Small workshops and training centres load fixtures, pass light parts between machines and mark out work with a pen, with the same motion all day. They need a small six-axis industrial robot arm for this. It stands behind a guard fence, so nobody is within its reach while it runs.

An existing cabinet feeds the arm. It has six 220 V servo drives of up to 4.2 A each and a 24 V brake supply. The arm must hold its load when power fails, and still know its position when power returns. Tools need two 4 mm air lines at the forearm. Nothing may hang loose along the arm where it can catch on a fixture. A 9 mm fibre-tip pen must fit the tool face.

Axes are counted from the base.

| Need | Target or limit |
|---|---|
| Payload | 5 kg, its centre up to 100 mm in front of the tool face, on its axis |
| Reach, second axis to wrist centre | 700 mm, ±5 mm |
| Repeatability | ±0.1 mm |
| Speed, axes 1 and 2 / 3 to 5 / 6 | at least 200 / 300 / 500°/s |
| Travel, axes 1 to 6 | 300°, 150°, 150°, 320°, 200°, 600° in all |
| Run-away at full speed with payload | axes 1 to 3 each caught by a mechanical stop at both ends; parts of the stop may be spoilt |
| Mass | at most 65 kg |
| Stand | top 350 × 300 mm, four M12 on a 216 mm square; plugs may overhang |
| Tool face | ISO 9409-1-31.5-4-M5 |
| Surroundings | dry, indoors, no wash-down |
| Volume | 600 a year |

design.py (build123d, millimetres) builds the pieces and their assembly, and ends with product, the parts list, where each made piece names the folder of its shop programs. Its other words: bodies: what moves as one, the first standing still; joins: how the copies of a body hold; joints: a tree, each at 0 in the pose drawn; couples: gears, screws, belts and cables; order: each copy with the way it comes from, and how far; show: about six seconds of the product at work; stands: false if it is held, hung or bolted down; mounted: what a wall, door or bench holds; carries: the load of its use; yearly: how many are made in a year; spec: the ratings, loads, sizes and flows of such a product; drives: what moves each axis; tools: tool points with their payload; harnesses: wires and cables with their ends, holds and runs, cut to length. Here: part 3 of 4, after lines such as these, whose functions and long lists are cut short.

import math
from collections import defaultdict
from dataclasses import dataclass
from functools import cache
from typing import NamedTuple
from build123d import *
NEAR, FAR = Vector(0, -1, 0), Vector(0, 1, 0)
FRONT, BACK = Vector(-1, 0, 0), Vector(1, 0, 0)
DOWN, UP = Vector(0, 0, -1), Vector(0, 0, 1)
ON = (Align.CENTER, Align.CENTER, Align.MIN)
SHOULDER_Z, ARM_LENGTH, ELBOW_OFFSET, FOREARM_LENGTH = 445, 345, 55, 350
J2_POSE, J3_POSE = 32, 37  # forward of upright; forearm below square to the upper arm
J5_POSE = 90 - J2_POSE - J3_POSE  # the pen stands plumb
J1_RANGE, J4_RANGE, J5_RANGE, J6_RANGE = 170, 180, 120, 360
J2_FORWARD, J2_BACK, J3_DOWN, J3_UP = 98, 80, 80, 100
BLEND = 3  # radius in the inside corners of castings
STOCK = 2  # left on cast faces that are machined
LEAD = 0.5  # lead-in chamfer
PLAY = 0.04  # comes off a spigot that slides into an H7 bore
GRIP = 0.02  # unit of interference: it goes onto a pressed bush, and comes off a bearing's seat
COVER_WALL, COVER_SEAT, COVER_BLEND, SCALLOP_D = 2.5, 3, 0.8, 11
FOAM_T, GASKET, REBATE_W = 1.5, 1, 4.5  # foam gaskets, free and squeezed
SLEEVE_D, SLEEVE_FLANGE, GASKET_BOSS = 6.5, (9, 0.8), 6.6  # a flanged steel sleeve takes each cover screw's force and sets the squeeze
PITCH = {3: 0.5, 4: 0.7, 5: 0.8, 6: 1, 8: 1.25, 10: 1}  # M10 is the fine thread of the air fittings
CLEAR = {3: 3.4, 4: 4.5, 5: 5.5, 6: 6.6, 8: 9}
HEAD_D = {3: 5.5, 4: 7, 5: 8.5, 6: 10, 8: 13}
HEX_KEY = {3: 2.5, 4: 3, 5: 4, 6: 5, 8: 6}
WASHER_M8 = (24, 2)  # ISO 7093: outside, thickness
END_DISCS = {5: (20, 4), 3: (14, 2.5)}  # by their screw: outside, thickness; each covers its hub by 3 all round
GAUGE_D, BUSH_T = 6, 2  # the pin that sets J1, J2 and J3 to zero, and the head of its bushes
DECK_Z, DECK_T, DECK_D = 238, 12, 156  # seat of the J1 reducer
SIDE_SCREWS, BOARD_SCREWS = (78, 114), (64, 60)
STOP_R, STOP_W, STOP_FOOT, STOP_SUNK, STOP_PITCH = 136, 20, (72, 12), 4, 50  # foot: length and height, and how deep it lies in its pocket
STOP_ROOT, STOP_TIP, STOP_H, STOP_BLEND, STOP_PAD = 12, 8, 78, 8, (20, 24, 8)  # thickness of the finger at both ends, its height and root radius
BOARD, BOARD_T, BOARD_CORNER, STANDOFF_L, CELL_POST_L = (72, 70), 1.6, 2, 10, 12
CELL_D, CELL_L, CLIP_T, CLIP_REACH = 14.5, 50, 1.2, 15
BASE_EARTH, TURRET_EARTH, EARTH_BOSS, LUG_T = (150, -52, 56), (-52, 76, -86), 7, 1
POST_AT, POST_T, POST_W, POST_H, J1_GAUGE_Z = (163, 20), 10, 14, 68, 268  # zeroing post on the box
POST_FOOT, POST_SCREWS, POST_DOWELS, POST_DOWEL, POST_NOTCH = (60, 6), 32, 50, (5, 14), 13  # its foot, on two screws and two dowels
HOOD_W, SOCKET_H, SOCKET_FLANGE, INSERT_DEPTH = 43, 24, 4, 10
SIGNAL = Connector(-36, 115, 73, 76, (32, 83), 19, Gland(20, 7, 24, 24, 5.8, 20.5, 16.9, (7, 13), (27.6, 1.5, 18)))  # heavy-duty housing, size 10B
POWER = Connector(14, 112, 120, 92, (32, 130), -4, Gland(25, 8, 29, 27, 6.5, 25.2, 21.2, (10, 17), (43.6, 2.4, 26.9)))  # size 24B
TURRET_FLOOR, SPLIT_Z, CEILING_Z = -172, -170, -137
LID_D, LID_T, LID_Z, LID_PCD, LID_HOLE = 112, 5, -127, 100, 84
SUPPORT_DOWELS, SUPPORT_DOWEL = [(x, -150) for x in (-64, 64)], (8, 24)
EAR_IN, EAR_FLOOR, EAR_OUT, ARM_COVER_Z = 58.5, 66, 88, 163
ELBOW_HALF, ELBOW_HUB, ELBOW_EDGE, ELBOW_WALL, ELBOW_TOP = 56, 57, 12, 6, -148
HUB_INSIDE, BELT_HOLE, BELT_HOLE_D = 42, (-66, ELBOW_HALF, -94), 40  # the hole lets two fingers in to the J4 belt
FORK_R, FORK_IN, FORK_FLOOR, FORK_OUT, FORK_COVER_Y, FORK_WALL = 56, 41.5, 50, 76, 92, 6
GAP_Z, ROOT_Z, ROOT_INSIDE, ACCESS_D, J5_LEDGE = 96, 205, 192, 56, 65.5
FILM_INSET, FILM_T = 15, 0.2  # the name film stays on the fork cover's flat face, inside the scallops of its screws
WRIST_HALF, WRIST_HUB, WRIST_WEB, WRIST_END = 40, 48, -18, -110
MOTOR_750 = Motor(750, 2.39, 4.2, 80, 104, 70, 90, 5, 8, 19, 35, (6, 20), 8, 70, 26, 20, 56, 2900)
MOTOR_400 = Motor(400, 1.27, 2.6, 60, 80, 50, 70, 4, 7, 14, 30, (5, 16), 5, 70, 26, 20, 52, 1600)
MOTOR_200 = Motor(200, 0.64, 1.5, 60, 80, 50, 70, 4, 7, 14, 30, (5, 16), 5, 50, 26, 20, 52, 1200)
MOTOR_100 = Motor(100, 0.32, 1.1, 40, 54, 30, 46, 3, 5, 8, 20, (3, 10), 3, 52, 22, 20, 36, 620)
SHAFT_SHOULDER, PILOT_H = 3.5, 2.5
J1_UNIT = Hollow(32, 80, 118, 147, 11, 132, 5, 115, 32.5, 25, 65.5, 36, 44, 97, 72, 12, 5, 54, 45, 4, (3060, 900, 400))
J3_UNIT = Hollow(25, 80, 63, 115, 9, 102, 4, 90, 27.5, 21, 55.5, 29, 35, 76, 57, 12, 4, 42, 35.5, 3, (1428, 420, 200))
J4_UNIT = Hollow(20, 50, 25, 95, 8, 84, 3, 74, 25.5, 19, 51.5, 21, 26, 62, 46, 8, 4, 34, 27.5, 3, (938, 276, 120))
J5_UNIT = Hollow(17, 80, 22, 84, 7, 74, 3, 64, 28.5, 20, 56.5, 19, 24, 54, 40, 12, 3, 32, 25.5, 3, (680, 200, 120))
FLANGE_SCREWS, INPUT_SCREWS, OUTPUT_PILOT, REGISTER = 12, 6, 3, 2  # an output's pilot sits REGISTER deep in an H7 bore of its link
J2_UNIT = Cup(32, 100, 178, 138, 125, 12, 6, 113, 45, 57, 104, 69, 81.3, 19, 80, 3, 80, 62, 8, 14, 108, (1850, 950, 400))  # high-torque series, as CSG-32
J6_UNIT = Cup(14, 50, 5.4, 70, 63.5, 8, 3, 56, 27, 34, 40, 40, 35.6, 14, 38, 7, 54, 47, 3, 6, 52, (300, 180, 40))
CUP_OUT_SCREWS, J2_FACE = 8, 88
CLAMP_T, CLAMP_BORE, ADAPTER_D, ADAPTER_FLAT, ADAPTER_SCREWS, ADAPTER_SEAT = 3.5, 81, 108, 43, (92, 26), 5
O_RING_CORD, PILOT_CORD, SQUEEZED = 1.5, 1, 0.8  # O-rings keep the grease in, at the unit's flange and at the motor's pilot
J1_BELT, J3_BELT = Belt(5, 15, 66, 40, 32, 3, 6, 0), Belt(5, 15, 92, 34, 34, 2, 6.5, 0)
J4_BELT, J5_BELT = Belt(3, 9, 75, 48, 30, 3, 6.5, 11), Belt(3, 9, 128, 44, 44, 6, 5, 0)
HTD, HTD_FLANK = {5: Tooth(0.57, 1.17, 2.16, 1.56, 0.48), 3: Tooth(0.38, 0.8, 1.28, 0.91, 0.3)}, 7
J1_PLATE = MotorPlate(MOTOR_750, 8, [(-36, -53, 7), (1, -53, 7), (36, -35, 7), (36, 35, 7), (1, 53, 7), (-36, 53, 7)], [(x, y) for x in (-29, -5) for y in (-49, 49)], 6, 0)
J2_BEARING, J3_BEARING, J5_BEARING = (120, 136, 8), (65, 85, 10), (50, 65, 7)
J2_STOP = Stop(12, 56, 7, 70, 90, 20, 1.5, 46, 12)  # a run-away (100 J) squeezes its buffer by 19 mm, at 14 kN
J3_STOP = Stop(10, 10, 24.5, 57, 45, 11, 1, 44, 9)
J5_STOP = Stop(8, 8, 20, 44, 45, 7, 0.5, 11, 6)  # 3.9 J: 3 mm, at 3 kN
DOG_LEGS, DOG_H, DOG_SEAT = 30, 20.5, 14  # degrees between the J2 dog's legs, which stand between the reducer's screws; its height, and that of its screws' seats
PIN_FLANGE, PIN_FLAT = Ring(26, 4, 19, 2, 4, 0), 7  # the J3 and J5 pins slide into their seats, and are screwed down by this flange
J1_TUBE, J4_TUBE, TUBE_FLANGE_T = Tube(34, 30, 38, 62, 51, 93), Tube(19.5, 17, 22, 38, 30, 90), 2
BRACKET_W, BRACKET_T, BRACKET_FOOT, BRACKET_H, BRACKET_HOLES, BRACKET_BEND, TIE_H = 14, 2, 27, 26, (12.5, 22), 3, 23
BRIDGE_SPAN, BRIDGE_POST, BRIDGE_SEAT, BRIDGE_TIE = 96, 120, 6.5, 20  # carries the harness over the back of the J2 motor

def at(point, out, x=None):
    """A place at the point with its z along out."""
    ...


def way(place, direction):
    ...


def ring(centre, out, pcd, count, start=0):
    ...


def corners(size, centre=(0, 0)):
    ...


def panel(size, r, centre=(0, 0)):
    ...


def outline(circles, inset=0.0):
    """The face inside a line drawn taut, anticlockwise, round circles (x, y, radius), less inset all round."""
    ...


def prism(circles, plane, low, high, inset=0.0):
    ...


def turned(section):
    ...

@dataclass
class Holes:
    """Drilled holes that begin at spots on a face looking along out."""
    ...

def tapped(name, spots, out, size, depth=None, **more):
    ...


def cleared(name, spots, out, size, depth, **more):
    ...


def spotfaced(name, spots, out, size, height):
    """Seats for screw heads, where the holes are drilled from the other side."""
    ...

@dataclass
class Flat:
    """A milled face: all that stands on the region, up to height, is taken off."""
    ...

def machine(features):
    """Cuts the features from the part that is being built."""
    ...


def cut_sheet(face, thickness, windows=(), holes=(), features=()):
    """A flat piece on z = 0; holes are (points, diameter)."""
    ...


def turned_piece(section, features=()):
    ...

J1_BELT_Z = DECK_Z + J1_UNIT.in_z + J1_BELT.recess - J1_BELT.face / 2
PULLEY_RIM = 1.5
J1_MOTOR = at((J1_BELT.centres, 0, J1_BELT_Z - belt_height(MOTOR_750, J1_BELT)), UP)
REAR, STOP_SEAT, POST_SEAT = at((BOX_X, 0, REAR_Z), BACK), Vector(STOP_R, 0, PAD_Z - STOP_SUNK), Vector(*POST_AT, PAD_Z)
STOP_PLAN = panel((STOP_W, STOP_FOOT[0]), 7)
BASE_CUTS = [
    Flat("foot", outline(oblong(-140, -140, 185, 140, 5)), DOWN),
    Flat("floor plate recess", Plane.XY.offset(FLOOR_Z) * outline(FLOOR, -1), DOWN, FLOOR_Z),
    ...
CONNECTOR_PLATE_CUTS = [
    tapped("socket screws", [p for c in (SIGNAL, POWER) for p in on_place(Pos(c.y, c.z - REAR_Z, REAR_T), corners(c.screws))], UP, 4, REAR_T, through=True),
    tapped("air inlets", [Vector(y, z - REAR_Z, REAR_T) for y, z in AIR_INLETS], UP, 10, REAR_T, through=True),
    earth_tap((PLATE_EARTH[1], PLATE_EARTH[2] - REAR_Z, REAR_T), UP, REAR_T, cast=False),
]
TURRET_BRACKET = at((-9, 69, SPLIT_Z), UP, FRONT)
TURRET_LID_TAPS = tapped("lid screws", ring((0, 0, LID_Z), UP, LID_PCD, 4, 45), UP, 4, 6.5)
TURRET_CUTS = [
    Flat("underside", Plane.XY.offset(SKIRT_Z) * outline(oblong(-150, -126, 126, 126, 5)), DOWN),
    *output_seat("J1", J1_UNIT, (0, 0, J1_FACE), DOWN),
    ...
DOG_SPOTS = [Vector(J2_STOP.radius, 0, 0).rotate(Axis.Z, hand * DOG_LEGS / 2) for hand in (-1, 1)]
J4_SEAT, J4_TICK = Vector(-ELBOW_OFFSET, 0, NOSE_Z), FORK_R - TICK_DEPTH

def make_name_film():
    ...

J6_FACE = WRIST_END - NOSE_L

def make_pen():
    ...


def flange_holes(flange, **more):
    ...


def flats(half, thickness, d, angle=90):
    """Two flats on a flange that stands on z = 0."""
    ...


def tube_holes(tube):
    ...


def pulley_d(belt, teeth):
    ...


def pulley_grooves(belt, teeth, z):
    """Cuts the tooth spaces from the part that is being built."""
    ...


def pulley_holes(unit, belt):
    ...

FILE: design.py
def end_disc_hole(screw):
    thickness = END_DISCS[screw][1]
    return cleared("end screw", [Vector(0, 0, thickness)], UP, screw, thickness, countersink=round(2.24 * screw, 2))


def end_disc(screw):
    d, thickness = END_DISCS[screw]
    return cut_sheet(outline([(0, 0, d / 2)]), thickness, features=[end_disc_hole(screw)])


def make_large_end_disc():
    return end_disc(5)


def make_small_end_disc():
    return end_disc(3)


# Stop block and zeroing post are cut from plate: x runs along the foot, y up from its sole.
def tee(foot, finger, spare=0):
    """finger: the circles up its right side; spare is left on the sole and the foot's ends, to be milled off."""
    half, high = foot[0] / 2 + spare, foot[1]
    right = [(half - 1, 1 - spare, 1), (half - 1, high - 1, 1), *finger]
    return outline(right + [(-x, y, r) for x, y, r in reversed(right)])


def on_foot(pitch, y, thickness):
    return [Vector(hand * pitch / 2, y, thickness / 2) for hand in (-1, 1)]


STOP_FINGER = [(STOP_ROOT / 2 + STOP_BLEND, STOP_FOOT[1] + STOP_BLEND, -STOP_BLEND), (STOP_TIP / 2 + 50, STOP_H - STOP_PAD[1] - 1, -50), (STOP_TIP / 2 - 1, STOP_H - 1, 1)]
STOP_SOLE, STOP_GRIP = Plane(at((0, 0, STOP_W / 2), NEAR, UP)), STOP_FOOT[1] - 0.5
STOP_CUTS = [spotfaced("screws", on_foot(STOP_PITCH, STOP_GRIP, STOP_W), FAR, 8, 1), cleared("holes for the screws", on_foot(STOP_PITCH, 0, STOP_W), NEAR, 8, STOP_FOOT[1])]


def make_stop_block():
    with BuildPart() as block:
        extrude(tee(STOP_FOOT, STOP_FINGER, STOCK), STOP_W, dir=UP)
        add(prism(STOP_PLAN, STOP_SOLE, -STOP_H, 0), mode=Mode.INTERSECT)
        machine(STOP_CUTS)
    return block.part


def make_stop_pad():
    return cut_sheet(outline(panel(STOP_PAD[:2], 1)), STOP_PAD[2])


POST_FINGER = [(POST_W / 2 + BLEND, POST_FOOT[1] + BLEND, -BLEND), (POST_W / 2 - 1, POST_H - 1, 1)]
POST_SOLE, POST_PLAN, POST_GRIP = Plane(at((0, 0, POST_T / 2), NEAR, UP)), panel((POST_T, POST_FOOT[0]), 2), POST_FOOT[1]
POST_CUTS = [
    Flat("gauge notch", at((0, POST_H - POST_NOTCH, POST_T / 2), FAR) * outline(panel((GAUGE_D + GRIP, POST_T + 10), 2.8)), FAR, POST_NOTCH),
    cleared("screws", on_foot(POST_SCREWS, POST_GRIP, POST_T), FAR, 5, POST_GRIP),
    Holes("dowels", on_foot(POST_DOWELS, POST_GRIP, POST_T), FAR, POST_DOWEL[0], POST_GRIP, through=True, reamed=True),
]


def make_zeroing_post():
    """With J1 at zero, the gauge pin passes through the notch into the skirt."""
    with BuildPart() as post:
        extrude(tee(POST_FOOT, POST_FINGER, STOCK), POST_T, dir=UP)
        add(prism(POST_PLAN, POST_SOLE, -POST_H, 0), mode=Mode.INTERSECT)
        machine(POST_CUTS)
    return post.part


def sector(radius, width, start, end):
    """A piece of a ring about z, between two angles."""
    section = Edge.make_line((radius - width / 2, 0), (radius + width / 2, 0))
    return Face.revolve(section.rotate(Axis.Z, start), end - start, Axis.Z)


def dog_plan():
    half = J2_STOP.degrees(J2_STOP.span / 2)
    with BuildSketch() as plan:
        add(sector(J2_STOP.radius, J2_STOP.d, -half, half))
        fillet(plan.vertices(), 1.5)
    return plan.sketch.face()


DOG_LEG = [(0, -J2_STOP.seat), (J2_STOP.d - PLAY, -J2_STOP.seat, LEAD), (J2_STOP.d - PLAY, 0), (0, 0)]
DOG_CUTS = [cleared("screws", [p + UP * DOG_SEAT for p in DOG_SPOTS], UP, 5, DOG_SEAT + J2_STOP.seat, spotface=(9, DOG_H - DOG_SEAT))]


def make_shoulder_stop_dog():
    """About J2, on the arm's root face. Its two legs take the blow in shear, and its screws keep it from tipping."""
    with BuildPart() as dog:
        extrude(dog_plan(), DOG_H, dir=UP)
        add([Pos(p) * turned(DOG_LEG) for p in DOG_SPOTS])
        machine(DOG_CUTS)
    return dog.part


def pin_section(stop, gap):
    """z = 0 is under the flange; the tip stays 1 off the groove's floor."""
    d, end = stop.d - GRIP, 1 - stop.seat - gap - stop.depth
    return [(0, end), (d, end, LEAD), (d, 0), (PIN_FLANGE.od, 0), (PIN_FLANGE.od, PIN_FLANGE.thickness, LEAD), (0, PIN_FLANGE.thickness)]


J3_PIN_SECTION, J5_PIN_SECTION = pin_section(J3_STOP, EAR_IN - ELBOW_HUB), pin_section(J5_STOP, FORK_IN - WRIST_HALF)
PIN_CUTS = [flange_holes(PIN_FLANGE), *flats(PIN_FLAT, PIN_FLANGE.thickness, PIN_FLANGE.od)]


def make_arm_stop_pin():
    return turned_piece(J3_PIN_SECTION, PIN_CUTS)


def make_wrist_stop_pin():
    return turned_piece(J5_PIN_SECTION, PIN_CUTS)


def buffer_plan(stop):
    """Its face lies on +x, and its round heel snug in the end of the groove."""
    heel = stop.degrees(stop.buffer - stop.width / 2)
    with BuildSketch() as slug:
        SlotArc(Edge.make_circle(stop.radius, start_angle=-5, end_angle=heel), stop.width)
        split(bisect_by=Plane.XZ, keep=Keep.BOTTOM)
    return slug.sketch.face()


def buffer(stop):
    """It is glued at its heel only, and bulges into the room above it."""
    return cut_sheet(buffer_plan(stop), stop.buffer_t)


def make_shoulder_buffer():
    return buffer(J2_STOP)


def make_elbow_buffer():
    return buffer(J3_STOP)


def make_wrist_buffer():
    return buffer(J5_STOP)


TIE_SLOT, TIE_SLOT_H = (7, 3, 1), TIE_H - 4.5


def make_cable_bracket():
    """A strip bent square, with two holes in its foot; the tie passes through the slot in its finger."""
    t = BRACKET_T
    with BuildPart() as strip:
        with BuildSketch(Plane.XZ) as section:
            Polygon((0, 0), (BRACKET_FOOT, 0), (BRACKET_FOOT, t), (t, t), (t, BRACKET_H), (0, BRACKET_H), align=None)
            fillet(section.vertices().sort_by_distance((t, t))[0], BRACKET_BEND)
            fillet(section.vertices().sort_by_distance((0, 0))[0], BRACKET_BEND + t)
        extrude(amount=BRACKET_W / 2, both=True)
        with Locations(*[(x, 0) for x in BRACKET_HOLES]):
            Hole(CLEAR[4] / 2)
        with BuildSketch(Plane.YZ), Locations((0, TIE_SLOT_H)):
            RectangleRounded(*TIE_SLOT)
        extrude(amount=t, mode=Mode.SUBTRACT)
    return strip.part


def make_cable_bridge():
    posts = [(-BRIDGE_SPAN / 2, 0), (BRIDGE_SPAN / 2, 0)]
    tee = [(*posts[0], 6), (*posts[1], 6), (9, 11, -5), (7, BRIDGE_TIE + 2, -3), (0, BRIDGE_TIE + 8, 5.5), (-7, BRIDGE_TIE + 2, -3), (-9, 11, -5)]
    return cut_sheet(outline(tee), BRACKET_T, holes=[(posts, CLEAR[4])])


def make_battery_board():
    return cut_sheet(outline(panel(BOARD, BOARD_CORNER)), BOARD_T, holes=[(corners(BOARD_SCREWS), 3.2)])


# ======== Bought units
# AC servo motor: z = 0 is its flange, the shaft points up.
def motor_section(motor):
    relief = motor.frame / 2 - motor.pcd / 2 / math.sqrt(2) + HEAD_D[motor.screw] / 2 + 1
    with BuildSketch() as section:
        Rectangle(motor.frame, motor.frame)
        with Locations(*corners((motor.frame, motor.frame))):
            RectangleRounded(2 * relief, 2 * relief, HEAD_D[motor.screw] / 2 + 0.9, mode=Mode.SUBTRACT)
    return section.sketch


def stator_section(motor):
    outside, bore, top = 0.86 * motor.frame, 0.5 * motor.frame + 1, -motor.flange - 4
    return [(bore, -motor.case_l), (outside, -motor.case_l), (outside, top), (bore, top)]


def make_motor_case(motor):
    with BuildPart() as case:
        with BuildSketch():
            Rectangle(motor.frame, motor.frame)
            Circle(motor.corner / 2, mode=Mode.INTERSECT)
            with PolarLocations(motor.pcd / 2, 4, 45):
                Circle(CLEAR[motor.screw] / 2, mode=Mode.SUBTRACT)
        extrude(amount=-motor.flange)
        extrude(motor_section(motor), -motor.case_l)
        add(turned([(0, 0), (motor.pilot - PLAY, 0), (motor.pilot - PLAY, PILOT_H, LEAD), (0, PILOT_H)]))
        Hole(motor.shaft / 2 + 2.03)
        _, low, high, _ = stator_section(motor)
        add(turned([(0, low[1]), low, high, (0, high[1])]), mode=Mode.SUBTRACT)
    return case.part


def make_motor_stator(motor):
    return turned_piece(stator_section(motor))


def make_motor_brake(motor):
    with BuildPart() as brake:
        with BuildSketch(Plane.XY.offset(-motor.case_l)):
            add(motor_section(motor))
            Circle(motor.shaft / 2 + 0.03, mode=Mode.SUBTRACT)
        extrude(amount=-motor.brake_l)
    return brake.part


def motor_sockets(motor):
    """Mouths of the power and encoder sockets: on the cap's side on the 80 frame, on its back on the others."""
    if motor.frame == 80:
        return [at(out * (motor.encoder_d / 2) + UP * (11 - motor.length), out, UP.cross(out)) for out in (BACK.rotate(Axis.Z, angle) for angle in (25, -25))]
    return [at((x * motor.encoder_d / 5, 0, -motor.length), DOWN, FAR) for x in (-1, 1)]


def make_motor_encoder(motor):
    top = motor.encoder_l - motor.length
    with BuildPart() as encoder:
        add(turned([(0, -motor.length), (motor.encoder_d, -motor.length, 2), (motor.encoder_d, top), (motor.shaft + 1, top), (motor.shaft + 1, top - 7), (0, top - 7)]))
        for mouth, size in zip(motor_sockets(motor), ((10.3, 7.3, 12.4), (10.4, 4.6, 6.4))):  # Micro-Fit 2x3 and JST GH 7
            with Locations(mouth):
                Box(*size, mode=Mode.SUBTRACT)
    return encoder.part


def key_place(motor):
    """The floor of the shaft's keyway, DIN 6885; on the 8 mm shaft, servo makers take the next key up."""
    return at((motor.shaft / 2 - 0.6 * motor.key[0], 0, SHAFT_SHOULDER + 2 + motor.key[1] / 2), BACK, UP)


def make_key(motor):
    with BuildPart() as key:
        with BuildSketch():
            SlotOverall(motor.key[1], motor.key[0])
        extrude(amount=motor.key[0])
    return key.part


def end_thread(motor):
    return tapped("end screw", [Vector(0, 0, motor.shaft_l)], UP, motor.end_screw)


def make_motor_rotor(motor):
    drum, top, low, tail = motor.frame / 2, -motor.flange - 6, 3 - motor.case_l, motor.encoder_l - motor.length - 6
    with BuildPart() as rotor:
        add(turned([(0, tail), (motor.shaft, tail), (motor.shaft, low), (drum, low), (drum, top), (motor.shaft + 4, top), (motor.shaft + 4, SHAFT_SHOULDER),
                    (motor.shaft, SHAFT_SHOULDER), (motor.shaft, motor.shaft_l, LEAD), (0, motor.shaft_l)]))
        add(key_place(motor) * make_key(motor), mode=Mode.SUBTRACT)
        machine([end_thread(motor)])
    return rotor.part


def keyway(motor):
    width = motor.key[0]
    return Solid.make_box(motor.shaft / 2 + 0.4 * width + 0.2, width, 60, Plane((0, -width / 2, 0)))


def make_motor_pulley(motor, belt):
    """Flanged pulley, drawn on the motor's shaft: it is clamped against the shoulder by the end screw."""
    od, end = pulley_d(belt, belt.driver), motor.shaft_l + 0.5
    top, hub = end - PULLEY_RIM, motor.shaft + 10
    low = top - belt.face
    with BuildPart() as pulley:
        add(turned([(motor.shaft + GRIP, SHAFT_SHOULDER, 0.3), (hub, SHAFT_SHOULDER), (hub, low - PULLEY_RIM), (od + 4, low - PULLEY_RIM), (od + 4, low), (od, low),
                    (od, top), (od + 4, top), (od + 4, end), (motor.shaft + GRIP, end)]))
        pulley_grooves(belt, belt.driver, low)
        add(keyway(motor), mode=Mode.SUBTRACT)
    return pulley.part


def belt_point(belt, run, height):
    """The point that lies run along the belt, clockwise from the top of the reducer's pulley, and height outside its pitch line."""
    big, small = belt.radius(belt.driven), belt.radius(belt.driver)
    lean = math.asin((big - small) / belt.centres)
    span, wrap = belt.centres * math.cos(lean), small * (math.pi - 2 * lean)
    if run < span:
        centre, radius, angle, straight = 0, big, math.pi / 2 - lean, run
    elif run < 2 * span + wrap:
        centre, radius, angle, straight = belt.centres, small, math.pi / 2 - lean - min(run - span, wrap) / small, max(run - span - wrap, 0)
    else:
        centre, radius, angle, straight = 0, big, lean - math.pi / 2 - (run - 2 * span - wrap) / big, 0
    return Vector(centre + (radius + height) * math.cos(angle) + straight * math.sin(angle), (radius + height) * math.sin(angle) - straight * math.cos(angle))


def meshing(belt, place):
    """The ways in which a groove of the reducer's pulley and one of the motor's point, to take the belt's teeth."""
    tooth = (math.ceil(belt.centres / belt.pitch) + 0.5) * belt.pitch
    return way(place, belt_point(belt, (belt.teeth - 0.5) * belt.pitch, 0)), way(place, belt_point(belt, tooth, 0) - BACK * belt.centres)


def make_belt(belt):
    land, back, depth, root, _ = HTD[belt.pitch]
    tooth = [(-0.97 * root, 0.04), (-root / 2, -0.85 * depth), (root / 2, -0.85 * depth), (0.97 * root, 0.04)]
    inside = [belt_point(belt, (k + 0.5) * belt.pitch + run, rise - land) for k in range(belt.teeth) for run, rise in tooth]
    outside = outline([(0, 0, belt.radius(belt.driven) + back), (belt.centres, 0, belt.radius(belt.driver) + back)])
    with BuildPart() as loop:
        extrude(Pos(0, 0, -belt.width / 2) * Face(outside.outer_wire(), [Wire.make_polygon(inside)]), belt.width, dir=UP)
    return loop.part


# Hollow strain wave unit, ordered with an h7 pilot on its output; its teeth, rollers and seals are not drawn
def hollow_flange_holes(unit):
    return Holes("flange screws", ring((0, 0, unit.flange), UP, unit.pcd, FLANGE_SCREWS), UP, unit.screw + 0.5, unit.flange, through=True)


def hollow_output_taps(unit):
    return tapped("output screws", ring((0, 0, unit.out_z), UP, unit.out_pcd, unit.out_n), UP, unit.out_screw, 1.5 * unit.out_screw, through=True)


def hollow_input_taps(unit):
    return tapped("input screws", ring((0, 0, unit.in_z), DOWN, unit.in_pcd, INPUT_SCREWS), DOWN, unit.in_screw, 4.5, through=True)


def make_hollow_housing(unit):
    top, joint = unit.out_z - OUTPUT_PILOT, -0.8 * unit.depth
    cover_screws = Holes("cover screws", ring((0, 0, -unit.depth), DOWN, 0.86 * unit.body, 6, 30), DOWN, 0.07 * unit.body, 2, through=True)
    return turned_piece([(unit.shaft + 0.9, -unit.depth), (unit.body, -unit.depth, 0.8), (unit.body, joint), (unit.body - 0.8, joint), (unit.body - 0.8, joint + 0.5),
                         (unit.body, joint + 0.5), (unit.body, 0), (unit.od, 0), (unit.od, unit.flange), (unit.body, unit.flange), (unit.body, top, 0.8),
                         (unit.out_d + 0.9, top), (unit.out_d + 0.9, 2), (unit.shaft + 0.9, 2)], [hollow_flange_holes(unit), cover_screws])


def make_hollow_output(unit):
    return turned_piece([(unit.shaft + 0.9, 2.3), (unit.out_d - GRIP, 2.3, LEAD), (unit.out_d - GRIP, unit.out_z, 0.3), (unit.shaft + 5, unit.out_z), (unit.shaft + 5, unit.out_z - 1),
                         (unit.shaft + 0.9, unit.out_z - 1)], [hollow_output_taps(unit)])


def make_hollow_input(unit):
    collar = -unit.depth - 0.4
    return turned_piece([(unit.bore, unit.in_z), (unit.in_d, unit.in_z), (unit.in_d, collar), (unit.shaft, collar),
                         (unit.shaft, unit.out_z + 1, LEAD), (unit.bore, unit.out_z + 1, LEAD)], [hollow_input_taps(unit)])


# Cup strain wave unit: housing with circular spline, output with flexspline, and wave generator.
def cup_output_taps(unit):
    return tapped("output screws", ring((0, 0, 0), DOWN, unit.out_pcd, CUP_OUT_SCREWS), DOWN, unit.out_screw, unit.out_depth, through=True)


def make_cup_housing(unit):
    groove, spline = unit.back - SQUEEZED * O_RING_CORD, unit.back - REGISTER
    holes = cleared("flange screws", ring((0, 0, unit.back), UP, unit.pcd, unit.n), UP, unit.screw, unit.back - unit.front)
    return turned_piece([(unit.race + 0.1, unit.lip + 0.5), (unit.body - GRIP, unit.lip + 0.5, LEAD), (unit.body - GRIP, unit.front), (unit.od - GRIP, unit.front), (unit.od - GRIP, unit.back, LEAD),
                         (unit.o_ring + 3.6, unit.back), (unit.o_ring + 3.6, groove), (unit.o_ring - 0.4, groove), (unit.o_ring - 0.4, unit.back), (unit.recess, unit.back),
                         (unit.recess, spline), (unit.teeth_d + 0.1, spline), (unit.teeth_d + 0.1, unit.front - 2), (unit.teeth_d + 5, unit.front - 2),
                         (unit.teeth_d + 5, unit.floor - 3), (unit.race + 0.1, unit.floor - 3)], [holes])


def make_cup_output(unit):
    cup, rim = unit.teeth_d - 0.2, unit.back - REGISTER - 0.3
    plate = [(unit.out_d - GRIP, unit.lip), (unit.race - GRIP, unit.lip)] * (unit.race < unit.out_d)
    return turned_piece([(0, 0), (unit.out_d - GRIP, 0, LEAD), *plate, (unit.race - GRIP, unit.floor - 1), (cup, unit.floor - 1), (cup, rim), (cup - 1.4, rim),
                         (cup - 1.4, unit.floor), (0, unit.floor)], [cup_output_taps(unit)])


def make_wave_generator(unit, motor):
    """Drawn on the motor's shaft; its ellipse of a few tenths is left round"""
    plug, hub, end = unit.teeth_d - 1.8, motor.shaft + 10, motor.shaft_l + 0.5
    low, top = unit.motor_z - unit.back + REGISTER + 0.5, unit.motor_z - unit.front + 1
    with BuildPart() as generator:
        add(turned([(motor.shaft + GRIP, SHAFT_SHOULDER, 0.3), (hub, SHAFT_SHOULDER), (hub, low), (plug, low, LEAD), (plug, top, LEAD), (hub, top), (hub, end), (motor.shaft + GRIP, end)]))
        add(keyway(motor), mode=Mode.SUBTRACT)
    return generator.part


def make_o_ring(bore, cord):
    with BuildPart() as seal:
        Torus((bore + cord) / 2, cord / 2)
    return seal.part


def ball_track(d, width):
    return [(d, width / 2 - 1.5), (d - 1.6, width / 2 - 0.7), (d - 1.6, width / 2 + 0.7), (d, width / 2 + 1.5)]


def make_inner_ring(bore, outside, width):
    race = bore + 0.35 * (outside - bore)
    return turned_piece([(bore, 0, 0.3), (race, 0), *ball_track(race, width), (race, width), (bore, width, 0.3)])


def make_outer_ring(bore, outside, width):
    """The balls and their two seals are drawn as one with it"""
    lip, race = bore + 0.35 * (outside - bore) + 0.06, outside - 0.3 * (outside - bore)
    return turned_piece([(lip, 0.4), (race, 0.4), (race, 0), (outside, 0, 0.3), (outside, width, 0.3), (race, width), (race, width - 0.4), (lip, width - 0.4),
                         *ball_track(lip, width)[::-1]])


def make_socket(connector):
    """Bulkhead housing of a heavy-duty connector, with its insert and two latches."""
    with BuildPart() as socket:
        add(cut_sheet(outline(panel((HOOD_W, connector.screws[1] + 10), 4)), SOCKET_FLANGE, holes=[(corners(connector.screws), CLEAR[4])]))
        add(prism(panel((HOOD_W - 2, connector.length - 2), 6), Plane.XY, 0, SOCKET_H))
        add(prism(panel((HOOD_W - 9, connector.length - 12), 3), Plane.XY, -INSERT_DEPTH, 0))
        with Locations((0, -connector.length / 2, SOCKET_H - 6), (0, connector.length / 2, SOCKET_H - 6)):
            Cylinder(5, 20, rotation=(0, 90, 0))
    return socket.part


def make_hood(connector):
    with BuildPart() as hood:
        add(prism(panel((HOOD_W, connector.length), 4), Plane.XY, SOCKET_H, connector.height))
        fillet(hood.faces().sort_by(Axis.Z)[-1].edges(), 2)
        add(prism(panel((HOOD_W - 6, connector.length - 6), 3), Plane.XY, SOCKET_H, connector.height - connector.gland.thread - 2), mode=Mode.SUBTRACT)
        with Locations((0, connector.gland_z, connector.height)):  # the thread is blind here
            Hole(connector.gland.d / 2, connector.gland.thread + 1)
    return hood.part


def gland_hexagon(gland, low, high):
    with BuildPart() as hexagon:
        add(turned([(0, low), (1.156 * gland.spanner, low), (1.156 * gland.spanner, high, 0.05 * gland.spanner), (0, high)]))
        with BuildSketch(Plane.XY.offset(low)):
            RegularPolygon(gland.spanner / 2, 6, major_radius=False)
        extrude(amount=high - low, mode=Mode.INTERSECT)
    return hexagon.part


def make_gland_body(gland):
    top, bore = 0.66 * gland.height, gland.cables[1] + 0.8
    with BuildPart() as body:
        add(gland_hexagon(gland, 0, gland.hexagon))
        add(turned([(0, -gland.thread), (gland.d, -gland.thread, 0.7), (gland.d, 0.5), (gland.neck, 0.5), (gland.neck, top), (0, top)]))
        with Locations((0, 0, top)):
            CounterBoreHole(bore / 2, gland.seal / 2, top - gland.hexagon)
    return body.part


def make_gland_seal(gland):
    cable, top = gland.cables[1], 0.93 * gland.height
    return turned_piece([(cable, gland.hexagon), (gland.seal - 0.1, gland.hexagon), (gland.seal - 0.1, 0.7 * gland.height), (cable + 1.2, top), (cable, top)])


def make_gland_nut(gland):
    low, high, radius, mouth = gland.hexagon + 1, gland.height, 0.48 * gland.spanner, gland.cables[1] + 1.4
    with BuildPart() as nut:
        add(gland_hexagon(gland, low, 0.64 * high))
        with BuildSketch(Plane.XZ):
            with BuildLine():
                Polyline((mouth / 2 + 0.5, high), (0, high), (0, low), (radius, low), (radius, 0.7 * high))
                RadiusArc((radius, 0.7 * high), (mouth / 2 + 0.5, high), -0.42 * gland.spanner)
            make_face()
        revolve(axis=Axis.Z)
        add(turned([(0, low), (gland.neck + 0.1, low), (gland.neck + 0.1, 0.67 * high), (gland.seal, 0.7 * high + 0.1), (mouth, 0.93 * high), (mouth, high), (0, high)]), mode=Mode.SUBTRACT)
    return nut.part


FITTING_TAIL = 11


def make_air_fitting(across_flats, nut, nose_d, length):
    """Bulkhead fitting: an M10 tail that takes a 4 mm hose, a hexagon, and the nose outside."""
    with BuildPart() as fitting:
        add(turned([(0, -FITTING_TAIL), (10, -FITTING_TAIL, LEAD), (10, 0), (0, 0)]))
        with BuildSketch():
            RegularPolygon(across_flats / 2, 6, major_radius=False)
        extrude(amount=nut)
        add(turned([(0, nut), (nose_d, nut), (nose_d, length, 1.5), (0, length)]))
        Hole(2)
    return fitting.part


def make_hole_plug(d, wall):
    """Its barb has two steps, to catch behind a cast wall of either thickness."""
    end = -wall - 2.4
    barb = [(d + rise, -wall - depth) for rise, depth in ((1.5, 1), (0.8, 1), (0.8, 0.1), (0, 0.1))]
    return turned_piece([(d - 3, end), (d - 1, end), *barb, (d, 0), (d + 4, 0), (d + 4, 1.5, LEAD), (0, 1.5), (0, 0), (d - 3, 0)])


def make_cell():
    return turned_piece([(0, -CELL_L / 2), (CELL_D, -CELL_L / 2, 1), (CELL_D, CELL_L / 2, 1), (0, CELL_L / 2)])


def make_cell_clip():
    """Nylon P-clip; its screw stands on the origin."""
    rise = CELL_D / 2 + CLIP_T
    with BuildPart() as clip:
        with BuildSketch(Plane.XZ):
            with Locations((-4, 0)):
                Rectangle(CLIP_REACH + 4, 2 * CLIP_T, align=(Align.MIN, Align.MIN))
            with Locations((CLIP_REACH, rise)):
                Circle(rise)
                Circle(CELL_D / 2, mode=Mode.SUBTRACT)
        extrude(amount=4.5, both=True)
        Hole(CLEAR[3] / 2)
    return clip.part


# ======== Standard parts
def make_screw(standard, d, length):
    shank = [(0, -length), (d, -length, 0.12 * d)]
    with BuildPart() as screw:
        if standard == "ISO4762":
            top, key = d, HEX_KEY[d]
            add(turned(shank + [(d, 0), (HEAD_D[d], 0), (HEAD_D[d], top, 0.1 * d), (0, top)]))
        elif standard == "ISO7380":
            top, key = 0.55 * d, (d + 1) / 2
            add(turned(shank + [(d, 0), (1.9 * d, 0), (1.9 * d, 0.08 * d), (1.72 * d, 0.22 * d), (0.85 * d, top), (0, top)]))
        else:
            top, key = 0, (d + 1) / 2
            add(turned(shank + [(d, -0.62 * d), (2.24 * d, 0), (0, 0)]))
        with BuildSketch(Plane.XY.offset(top)):
            RegularPolygon(key / 2, 6, major_radius=False)
        extrude(amount=-0.45 * d, mode=Mode.SUBTRACT)
    return screw.part


def make_washer(d, outside, thickness):
    return turned_piece([(1.06 * d, 0), (outside, 0), (outside, thickness), (1.06 * d, thickness)])


def make_cover_sleeve():
    """z = 0 is the end that stands on the casting."""
    (flange, thickness), length = SLEEVE_FLANGE, GASKET + COVER_SEAT
    return turned_piece([(CLEAR[4], 0), (SLEEVE_D, 0, 0.15), (SLEEVE_D, length), (flange, length), (flange, length + thickness), (CLEAR[4], length + thickness)])


def make_dowel(d, length):
    with BuildPart() as pin:
        add(turned([(0, 0), (d - 0.4 * d * math.tan(math.radians(15)), 0), (d, 0.2 * d), (d, length), (0, length)]))
        fillet(pin.edges().filter_by(GeomType.CIRCLE).sort_by(Axis.Z)[-1], 0.08 * d)
    return pin.part


def make_standoff(d, length, depth, stud=0):
    """Hexagon bar with turned ends, tapped from the top, with or without a stud below."""
    with BuildPart() as standoff:
        Cylinder(0.59 * HEAD_D[d], length, align=ON)
        chamfer(standoff.edges().filter_by(GeomType.CIRCLE), 0.08 * HEAD_D[d])
        with BuildSketch():
            RegularPolygon(HEAD_D[d] / 2, 6, major_radius=False, rotation=30)
        extrude(amount=length, mode=Mode.INTERSECT)
        with Locations((0, 0, length)):
            Hole(d / 2, depth)
        if stud:
            neck, run_out = d - 1.3 * PITCH[d], -1.5 * PITCH[d]
            add(turned([(0, -stud), (d, -stud, 0.6 * PITCH[d]), (d, run_out), (neck, run_out), (neck, 0), (0, 0)]))
    return standoff.part


# ======== Parts list
RED, GLOSS, SATIN = "#e00c32 paint", "#121315 paint", "#1f2125 plastic"
CAST, BAR = "aluminium A356", "aluminium 6061-T6"
PIECES, SHAPES = {}, {}


def made(material, finish, *names):
    for name in names:
        folder = name.lower().replace(" ", "_")
        PIECES[name], SHAPES[name] = {"folder": folder, "material": material, "finish": finish}, (globals()["make_" + folder],)


def bought(name, sold_as, shape, finish="bright steel", material=None, grams=None, **more):
    PIECES[name] = {"bought": sold_as, "finish": finish, **({"material": material, "grams": grams} if material else {}), **more}
    SHAPES[name] = shape
    return name


def thread(male, d, start, end, pitch=None):
    return {"male": male, "d": d, "pitch": pitch or PITCH[d], "from": list(start), "to": list(end)}


def threads(holes):
    return [thread(False, holes.d, p, p - holes.out * holes.depth) for p in holes.spots]


made(CAST, GLOSS, "Base")
made(CAST, RED, "Turret", "Shoulder support", "Upper arm", "Elbow housing", "Forearm", "Wrist body")  # the foundry heat-treats all castings to T6 before machining
made("ABS", SATIN, "Shoulder cover", "Belt cover", "Cable cover", "Elbow cap", "Fork cover")
made("steel DC01", "#202124 paint", "Side plate", "Blank plate", "Hatch")
made(BAR, "#202124 paint", "Floor plate", "Connector plate")
made("structural steel S355", "zinc steel", "Cable bracket", "Cable bridge", "Large end disc", "Small end disc")
made("mild steel S235", "zinc steel", "J1 motor plate", "J3 motor plate")
made("structural steel S355", "blackened steel", "Stop block", "Zeroing post")
made("rubber NBR", "black rubber", "Stop pad")  # 90 Shore A
made("PA6", "black plastic", "Elbow buffer")  # a run-away crushes it, and it is replaced
made("TPU", "black rubber", "Shoulder buffer", "Wrist buffer")  # 70 Shore D: 35 MPa when squeezed by a quarter
made("foam", "black rubber", "Side gasket", "Connector gasket", "Shoulder gasket", "Arm gasket", "Cap gasket", "Fork gasket", "Hatch gasket", "Lid gasket")  # closed-cell nitrile
made(BAR, "aluminium", "J4 motor plate", "J5 motor plate", "J2 adapter", "J3 carrier", "J5 carrier", "J1 pulley", "J3 pulley", "J4 pulley", "J5 pulley", "Elbow block", "Pen holder")
made(BAR, GLOSS, "Deck lid", "J4 band", "Wrist nose")
made("steel C45", "blackened steel", "J2 pivot", "J3 pivot", "J5 pivot", "J2 clamp ring", "Shoulder stop dog", "Tool flange")
made("alloy steel 42CrMo4", "blackened steel", "Arm stop pin", "Wrist stop pin")  # bar that is sold quenched and tempered
made("stainless steel 303", "stainless steel", "Zeroing bush")
made("acetal (POM)", "white plastic", "J1 cable tube", "J4 cable tube")
made("FR4", "green plastic", "Battery board")
PIECES["Connector plate"]["threads"] = [t for holes in CONNECTOR_PLATE_CUTS for t in threads(holes)]

for m in (MOTOR_750, MOTOR_400, MOTOR_200, MOTOR_100):
    title, sold_as = f"Servo {m.watts} W", f"AC servo motor {m.watts} W, 220 V, {m.amps} A, {m.torque} N m, 5000 rpm, {m.frame} frame, with shaft seal, 24 V spring brake and 17-bit absolute encoder"
    bought(f"{title} case", sold_as, (make_motor_case, m), "aluminium", "aluminium", round(0.18 * m.grams))
    bought(f"{title} stator", sold_as, (make_motor_stator, m), "copper", "electrical steel and copper", round(0.40 * m.grams))
    bought(f"{title} rotor", sold_as, (make_motor_rotor, m), "bright steel", "steel", round(0.21 * m.grams), threads=threads(end_thread(m)))
    bought(f"{title} brake", sold_as, (make_motor_brake, m), "blackened steel", "steel", round(0.18 * m.grams))
    bought(f"{title} encoder", sold_as, (make_motor_encoder, m), "black plastic", "PBT", round(0.03 * m.grams))
for axis, u, belt, m in (("J1", J1_UNIT, J1_BELT, MOTOR_750), ("J3", J3_UNIT, J3_BELT, MOTOR_400), ("J4", J4_UNIT, J4_BELT, MOTOR_200), ("J5", J5_UNIT, J5_BELT, MOTOR_100)):
    sold_as = f"strain wave reducer, hollow unit {u.size}, {u.ratio} to 1, {u.rated} N m, bore {u.bore}, with output pilot"
    bought(f"{axis} reducer housing", sold_as, (make_hollow_housing, u), "grey steel", "alloy steel", u.grams[0])
    bought(f"{axis} reducer output", sold_as, (make_hollow_output, u), "bright steel", "bearing steel", u.grams[1], threads=threads(hollow_output_taps(u)))
    bought(f"{axis} reducer input", sold_as, (make_hollow_input, u), "bright steel", "alloy steel", u.grams[2], threads=threads(hollow_input_taps(u)))
    bought(f"{axis} motor pulley", f"timing pulley HTD {belt.pitch}M, {belt.driver} teeth, {belt.width} mm belt, bore {m.shaft}, keyway", (make_motor_pulley, m, belt),
           "aluminium", "aluminium 6061", round(0.008 * belt.radius(belt.driver) ** 2 * (belt.face + 3)))
    bought(f"{axis} belt", f"timing belt round-tooth {belt.pitch} mm, {belt.width} wide, endless, {belt.teeth * belt.pitch} long, {belt.teeth} teeth", (make_belt, belt),
           "black rubber", "rubber", round(0.00075 * belt.teeth * belt.pitch ** 2 * belt.width), flexible=True)

for axis, series, u, m in (("J2", "high-torque", J2_UNIT, MOTOR_750), ("J6", "standard", J6_UNIT, MOTOR_100)):
    sold_as = f"strain wave reducer, {series} cup unit {u.size} with crossed roller bearing and lip seal, {u.ratio} to 1, {u.rated} N m"
    bought(f"{axis} reducer housing", sold_as, (make_cup_housing, u), "grey steel", "alloy steel", u.grams[0])
    bought(f"{axis} reducer output", sold_as, (make_cup_output, u), "bright steel", "alloy steel", u.grams[1], threads=threads(cup_output_taps(u)))
    bought(f"{axis} wave generator", sold_as, (make_wave_generator, u, m), "bright steel", "bearing steel", u.grams[2])
    for name, size in (("seal ring", (u.o_ring, O_RING_CORD)), ("pilot seal ring", (m.pilot, PILOT_CORD))):
        bought(f"{axis} {name}", "ORING {}x{}".format(*size), (make_o_ring, *size), "black rubber")
bought("J2 adapter seal ring", f"ORING {CLAMP_BORE}x{PILOT_CORD}", (make_o_ring, CLAMP_BORE, PILOT_CORD), "black rubber")
for axis, size, grams in (("J2", J2_BEARING, 140), ("J3", J3_BEARING, 130), ("J5", J5_BEARING, 52)):
    sold_as = "thin section bearing {} x {} x {}, radial, sealed, C3 clearance".format(*size)
    bought(f"{axis} bearing inner ring", sold_as, (make_inner_ring, *size), "ground steel", "bearing steel", round(0.4 * grams))
    bought(f"{axis} bearing outer ring", sold_as, (make_outer_ring, *size), "ground steel", "bearing steel", round(0.6 * grams))
for title, c, sold_as in (("Signal", SIGNAL, "heavy-duty connector 10B, 42 contacts and earth, 250 V 10 A, latching"), ("Power", POWER, "heavy-duty connector 24B, 46 contacts and earth, 500 V 16 A, latching")):
    bought(f"{title} socket", sold_as, (make_socket, c), "#202124 paint", "aluminium A380", 2 * c.length)
    bought(f"{title} hood", sold_as, (make_hood, c), "#202124 paint", "aluminium A380", 3 * c.length,
           threads=[thread(False, c.gland.d, (0, c.gland_z, c.height), (0, c.gland_z, c.height - c.gland.thread - 1), 1.5)])
    sold_as = "brass cable gland M{} x 1.5, cable {} to {} mm, IP68".format(c.gland.d, *c.gland.cables)
    bought(f"{title} gland body", sold_as, (make_gland_body, c.gland), "nickel", "brass", c.gland.grams[0], threads=[thread(True, c.gland.d, (0, 0, 0), (0, 0, -c.gland.thread), 1.5)])
    bought(f"{title} gland seal", sold_as, (make_gland_seal, c.gland), "black rubber", "rubber", c.gland.grams[1])
    bought(f"{title} gland nut", sold_as, (make_gland_nut, c.gland), "nickel", "brass", c.gland.grams[2])
for name, kind, sizes in (("Air coupling", "coupling socket", (17, 10, 16, 17)), ("Air nipple", "coupling plug", (13, 6, 11, 38))):
    bought(name, f"bulkhead pneumatic {kind} M10, push-in for 4 mm hose, 10 bar", (make_air_fitting, *sizes), "nickel", "brass", 30, threads=[thread(True, 10, (0, 0, 0), (0, 0, -FITTING_TAIL))])
for name, d, wall, grams in (("Hole plug", ACCESS_D, FORK_WALL, 6), ("Belt hole plug", BELT_HOLE_D, ELBOW_WALL, 4)):
    bought(name, f"hole plug {d} mm, flat head {d + 4}, panel {wall - 1} to {wall + 1}", (make_hole_plug, d, wall), "#e00c32 plastic", "LDPE", grams)
for name, size, grams in (("Cheek dowel", SUPPORT_DOWEL, 9.4), ("Post dowel", POST_DOWEL, 2.1)):
    bought(name, "hardened dowel pin {} m6 x {}, steel, ISO 8734".format(*size), (make_dowel, *size), "ground steel", "steel", grams)
bought("Washer M8", "large washer ISO7093 M8", (make_washer, 8, *WASHER_M8), "zinc steel", "steel", 6.3)
bought("Cover sleeve", f"flanged compression limiter for M4, knurled, {SLEEVE_D} x {GASKET + COVER_SEAT}, steel", (make_cover_sleeve,), "zinc steel", "steel", 0.8)
bought("Encoder cell", "lithium primary cell ER14505, 3.6 V, sleeved, with leads", (make_cell,), "blue plastic", "steel", 19)
bought("Cell clip", "nylon P-clip 14.5 mm, M3", (make_cell_clip,), "black plastic", "PA6", 1)
bought("Pen", "fibre-tip pen, 9 mm", (make_pen,), "#15171c plastic", "PP", 8)
bought("Name film", f"printed polycarbonate label, self-adhesive, {FILM_T} mm, cut to shape", (make_name_film,), "#f0f0f6 plastic", "polycarbonate", 4)
bought("Cell post", f"male-female hexagon standoff M3 x {CELL_POST_L} + 6, 5.5 across flats, brass", (make_standoff, 3, CELL_POST_L, 6, 6), "brass", "brass", 2.67,
       threads=[thread(True, 3, (0, 0, -0.75), (0, 0, -6)), thread(False, 3, (0, 0, CELL_POST_L), (0, 0, CELL_POST_L - 6))])
bought("Board standoff", f"hexagon standoff M3 x {STANDOFF_L}, female-female, 5.5 across flats, brass", (make_standoff, 3, STANDOFF_L, STANDOFF_L), "brass", "brass", 1.76,
       threads=[thread(False, 3, (0, 0, z), (0, 0, STANDOFF_L / 2)) for z in (0, STANDOFF_L)])
bought("Bridge post", f"hexagon standoff M4 x {BRIDGE_POST}, male-female, 7 across flats, steel", (make_standoff, 4, BRIDGE_POST, 10, 6), "zinc steel", "steel", 39,
       threads=[thread(True, 4, (0, 0, -1.05), (0, 0, -6)), thread(False, 4, (0, 0, BRIDGE_POST), (0, 0, BRIDGE_POST - 10))])

# ======== Where each copy goes, in the order of assembly
FRAME = {"base": Location(), "turret": Pos(0, 0, SHOULDER_Z)}
FRAME["upper arm"] = FRAME["turret"] * Rot(0, -J2_POSE, 0)
FRAME["elbow"] = FRAME["upper arm"] * Pos(0, 0, ARM_LENGTH) * Rot(0, 90 - J3_POSE, 0)
FRAME["forearm"] = FRAME["elbow"] * Pos(-ELBOW_OFFSET, 0, -FOREARM_LENGTH)
FRAME["wrist"] = FRAME["forearm"] * Rot(0, -J5_POSE, 0)
FRAME["flange"] = FRAME["wrist"] * at((0, 0, J6_FACE), DOWN)
PLACES, BODIES = defaultdict(list), {link: [] for link in FRAME}
JOINS, JOINTS, COUPLES, DRIVES, MOTORS, BRACKETS, EARTHS, WIRED = [], [], [], [], {}, {}, {}, {}
BENCH = [[]]  # the order of assembly, then the steps of each group that is being built aside


def figures(vector):
    return [round(v, 5) for v in vector]


def put(piece, body, place):
    PLACES[piece].append(place)
    BODIES.setdefault(body, []).append(f"{piece}-{len(PLACES[piece])}")
    return BODIES[body][-1]


def step(names, out, travel=300):
    BENCH[-1].append({"put": names, "from": figures(out), "travel": travel})


def fit(piece, body, place, out=UP, travel=300):
    """Puts one copy in its place, from the way out as that place sees it."""
    name = put(piece, body, place)
    step([name], way(place, out), travel)
    return name


def aside():
    BENCH.append([])


def bring(group, out, travel=400, sideways=None):
    """Puts in what was built aside; it may have to come sideways before its last move."""
    steps = BENCH.pop()
    BENCH[-1].append({"group": group, "steps": steps})
    if sideways:
        BENCH[-1].append({"put": ["@" + group], "path": [figures(out * travel), figures(sideways)]})
    else:
        step(["@" + group], out, travel)


def screws(body, frame, spots, out, d, length, standard="ISO4762"):
    # Medium thread locker holds them and seals the threads that run through a wall; the earth screws and those of the ABS covers go in dry
    kind = {"ISO4762": "Cap screw", "ISO7380": "Button screw", "ISO10642": "Countersunk screw"}[standard]
    piece = bought(f"{kind} M{d}x{length}", f"{standard} M{d}x{length}", (make_screw, standard, d, length))
    step([put(piece, body, frame * at(p, out)) for p in spots], way(frame, out))


def fasten(body, frame, holes, grip, length, standard="ISO4762"):
    """A screw for each of the holes, its head grip above their mouths."""
    d = holes.d if holes.tapped else int(holes.d - 0.1)
    screws(body, frame, [p + holes.out * grip for p in holes.spots], holes.out, d, length, standard)


def named(features, name, out=None):
    return next(f for f in features if f.name == name and (out is None or f.out == out))


def pin(piece, body, host, place):
    JOINS.append([fit(piece, body, place), host, "press"])


def dowels(piece, body, host, holes):
    """Pressed in, taper first, to the end of the reamed depth."""
    for p in holes.spots:
        pin(piece, body, host, FRAME[body] * at(p - holes.out * holes.depth, holes.out))


def stop_pin(piece, body, place):
    fit(piece, body, FRAME[body] * place)
    fasten(body, FRAME[body] * place, PIN_CUTS[0], 0, 12)


def buffers(piece, body, host, groove):
    for place in groove.buffers():
        name = put(piece, body, FRAME[body] * place)
        step([name], groove.out, 40)
        JOINS.append([name, host, "glue"])


def earth_screw(name, body, point, stud, lead):
    # It clamps a toothed ring lug, whose wires leave along lead
    screws(body, FRAME[body], [Vector(point) + stud * LUG_T], stud, 4, 6)
    EARTHS[f"{name} earth"] = BODIES[body][-1], FRAME[body] * at(point, stud, lead)


def wire_up(*names):
    """The harness is led on as far as these ties and ends, while they lie open."""
    WIRED.update(dict.fromkeys(names, {"after": BENCH[-1][-1]["put"][-1]}))


def hinge(name, on, moves, place, limits=None):
    JOINTS.append({"name": name, "type": "hinge", "on": on, "moves": moves, "at": figures(place.position), "axis": figures(way(place, UP)), **({"range": limits} if limits else {})})


def bracket(name, body, place, length, hanging=False):
    seat = FRAME[body] * place
    stands = seat * Pos(0, 0, BRACKET_T) * Rot(180, 0, 0) if hanging else seat
    BRACKETS[name] = fit("Cable bracket", body, stands, DOWN if hanging else UP), stands
    screws(body, seat, [(x, 0, BRACKET_T) for x in BRACKET_HOLES], UP, 4, length, "ISO7380")


def servo(axis, motor, link, place, shaft):
    """A motor with its key; the rotor has a hinge of its own."""
    title = f"Servo {motor.watts} W"
    parts = {part: put(f"{title} {part}", link, place) for part in ("case", "stator", "brake", "encoder")}
    parts["rotor"] = put(f"{title} rotor", f"{axis} rotor", shaft)
    step(list(parts.values()), way(place, DOWN))
    width, length = motor.key
    key = bought(f"Key {width}x{length}", f"parallel key DIN6885 A {width} x {width} x {length}, steel C45", (make_key, motor), "bright steel", "steel C45", round(0.0075 * width * width * length, 1))
    fit(key, f"{axis} rotor", shaft * key_place(motor))
    hinge(f"{axis} rotor", link, f"{axis} rotor", place)
    MOTORS[axis] = motor, place, parts


def motor_screws(motor, link, place, length):
    screws(link, place, ring((0, 0, -motor.flange), DOWN, motor.pcd, 4, 45), DOWN, motor.screw, length)


def keyed(axis, motor, shaft, piece):
    """Pulley or wave generator, clamped by an end screw through a disc or, on the largest shaft, a washer."""
    body, d, end = f"{axis} rotor", motor.end_screw, shaft * Pos(0, 0, motor.shaft_l + 0.5)
    hub = fit(piece, body, shaft)
    fit({3: "Small end disc", 5: "Large end disc", 8: "Washer M8"}[d], body, end)
    if d in END_DISCS:
        fasten(body, end, end_disc_hole(d), 0, {3: 8, 5: 12}[d], "ISO10642")
    else:
        screws(body, end, [(0, 0, WASHER_M8[1])], UP, d, 16, "ISO7380")
    return hub


def drive(axis, unit, peak, speed, fast_body, fast_part):
    motor, _, parts = MOTORS[axis]
    COUPLES.append({"follows": fast_body, "drive": axis, "ratio": -unit.ratio, "between": [fast_part, f"{axis} reducer output-1"], "unit": True})
    DRIVES.append({"joint": axis, "by": [parts["stator"], parts["rotor"]], "rated": RATED.get(axis, unit.rated), "peak": peak, "speed": speed, "brake": True})


# What the motors give at 70 % efficiency; on the other axes the reducer is the limit
RATED = {axis: round(0.7 * motor.torque * unit.ratio, 1) for axis, motor, unit in (("J2", MOTOR_750, J2_UNIT), ("J5", MOTOR_100, J5_UNIT))}


def hollow_unit(axis, link, next_link, seat, output, belt, run):
    """A hollow reducer on its seat; output is the same place."""
    shaft = at(seat.position, way(seat, UP), meshing(belt, run)[0])
    step([put(f"{axis} reducer housing", link, seat), put(f"{axis} reducer output", next_link, output), put(f"{axis} reducer input", f"{axis} input", shaft)], way(seat, UP))
    return shaft


def belt_stage(axis, link, unit, shaft, belt, run, plate, place, out, grip, length, **way_in):
    """The motor comes from out with the belt hung on its pulley; the slack loop slides onto the reducer's pulley, which has no flanges, and is tensioned in the slots."""
    motor, pulley = plate.motor, shaft * at((0, 0, unit.in_z + belt.recess), DOWN)
    hinge(f"{axis} input", link, f"{axis} input", at(shaft.position, way(place, UP), way(place, BACK)))
    aside()
    rotor = at(place.position, way(place, UP), meshing(belt, run)[1])
    servo(axis, motor, link, place, rotor)
    fit(f"{axis} motor plate", link, place)
    motor_screws(motor, link, place, motor.flange + plate.thickness)
    driver = keyed(axis, motor, rotor, f"{axis} motor pulley")
    BENCH[-1].append({"put": [put(f"{axis} belt", link, run)], "in_place": "threaded"})
    bring(f"{axis} motor", way(place, out), **way_in)
    screws(link, place, [(x, y, grip) for x, y in plate.slots], out, plate.screw, length)
    COUPLES.append({"follows": f"{axis} rotor", "drive": f"{axis} input", "between": [driver, f"{axis} pulley-1"], "belt": f"{axis} belt-1"})


def reducer_wheel(axis, unit, belt, shaft):
    place = shaft * at((0, 0, unit.in_z + belt.recess), DOWN)
    fit(f"{axis} pulley", f"{axis} input", place)
    fasten(f"{axis} input", place, pulley_holes(unit, belt), 0, math.ceil(belt.web + unit.in_screw))


def cable_tube(axis, body, tube, place):
    fit(f"{axis} cable tube", body, place, travel=400)
    fasten(body, place, tube_holes(tube), 0, 6, "ISO7380")


def idle_bearing(axis, inner_body, outer_body, place, out):
    rings = put(f"{axis} bearing inner ring", inner_body, place), put(f"{axis} bearing outer ring", outer_body, place)
    step(list(rings), out)
    return rings[1]


TURRET, ARM_AT, ELBOW_AT, FORK_AT, WRIST_AT, FLANGE_AT = (FRAME[link] for link in list(FRAME)[1:])
# The ranges are the controller's. About a degree further on, J1, J2, J3 and J5 meet a buffer; J4 and J6, which make a whole turn, have none.
# Folded down, the forearm reaches the shoulder before J3 reaches its limit; the controller fences that corner.
hinge("J1", "base", "turret", Pos(0, 0, DECK_Z), [-J1_RANGE, J1_RANGE])
hinge("J2", "turret", "upper arm", TURRET * at((0, 0, 0), NEAR), [-J2_BACK - J2_POSE, J2_FORWARD - J2_POSE])
hinge("J3", "upper arm", "elbow", ELBOW_AT * at((0, 0, 0), NEAR), [-J3_UP - J3_POSE, J3_DOWN - J3_POSE])
hinge("J4", "elbow", "forearm", ELBOW_AT * at(J4_SEAT, DOWN), [-J4_RANGE, J4_RANGE])
hinge("J5", "forearm", "wrist", FORK_AT * at((0, 0, 0), NEAR), [-J5_RANGE - J5_POSE, J5_RANGE - J5_POSE])
hinge("J6", "wrist", "flange", FLANGE_AT, [-J6_RANGE, J6_RANGE])


def build_base():
    fit("Base", "base", Location())
    dowels("Post dowel", "base", "Base-1", named(BASE_CUTS, "post dowels"))
    fit("Zeroing post", "base", at(POST_SEAT + FRONT * (POST_T / 2), BACK), FAR)
    fasten("base", Location(), named(BASE_CUTS, "post screws"), POST_GRIP, 16)
    block = fit("Stop block", "base", at(STOP_SEAT + FRONT * (STOP_W / 2), BACK), FAR)
    fasten("base", Location(), named(BASE_CUTS, "stop screws"), STOP_GRIP, 25)
    for out in (NEAR, FAR):
        place = at(STOP_SEAT + out * (STOP_TIP / 2) + UP * (STOP_H - STOP_PAD[1] / 2), out)
        JOINS.append([fit("Stop pad", "base", place), block, "glue"])
    seat, run = Pos(0, 0, DECK_Z), Pos(0, 0, J1_BELT_Z)
    aside()
    shaft = hollow_unit("J1", "base", "turret", seat, seat, J1_BELT, run)
    reducer_wheel("J1", J1_UNIT, J1_BELT, shaft)
    bring("J1 reducer", UP)
    fasten("base", seat, hollow_flange_holes(J1_UNIT), 0, 20)
    belt_stage("J1", "base", J1_UNIT, shaft, J1_BELT, run, J1_PLATE, J1_MOTOR, DOWN, 0, 20)
    drive("J1", J1_UNIT, 304, 237, "J1 input", "J1 reducer input-1")
    earth_screw("base", "base", BASE_EARTH, BACK, FAR)


def build_turret():
    aside()
    fit("Turret", "turret", TURRET)
    dowels("Cheek dowel", "turret", "Turret-1", named(TURRET_CUTS, "far cheek dowels"))
    buffers("Shoulder buffer", "turret", "Turret-1", named(TURRET_CUTS, "J2 stop groove"))
    bracket("turret", "turret", TURRET_BRACKET, 8)
    bring("turret", UP)
    fasten("turret", TURRET, named(TURRET_CUTS, "J1 output screws"), 0, 16)
    cable_tube("J1", "turret", J1_TUBE, TURRET * Pos(0, 0, TURRET_FLOOR))
    wire_up("turret")
    fit("Lid gasket", "turret", TURRET * Pos(0, 0, LID_Z - GASKET))
    fit("Deck lid", "turret", TURRET * Pos(0, 0, LID_Z))
    fasten("turret", TURRET, TURRET_LID_TAPS, LID_T, 10, "ISO10642")
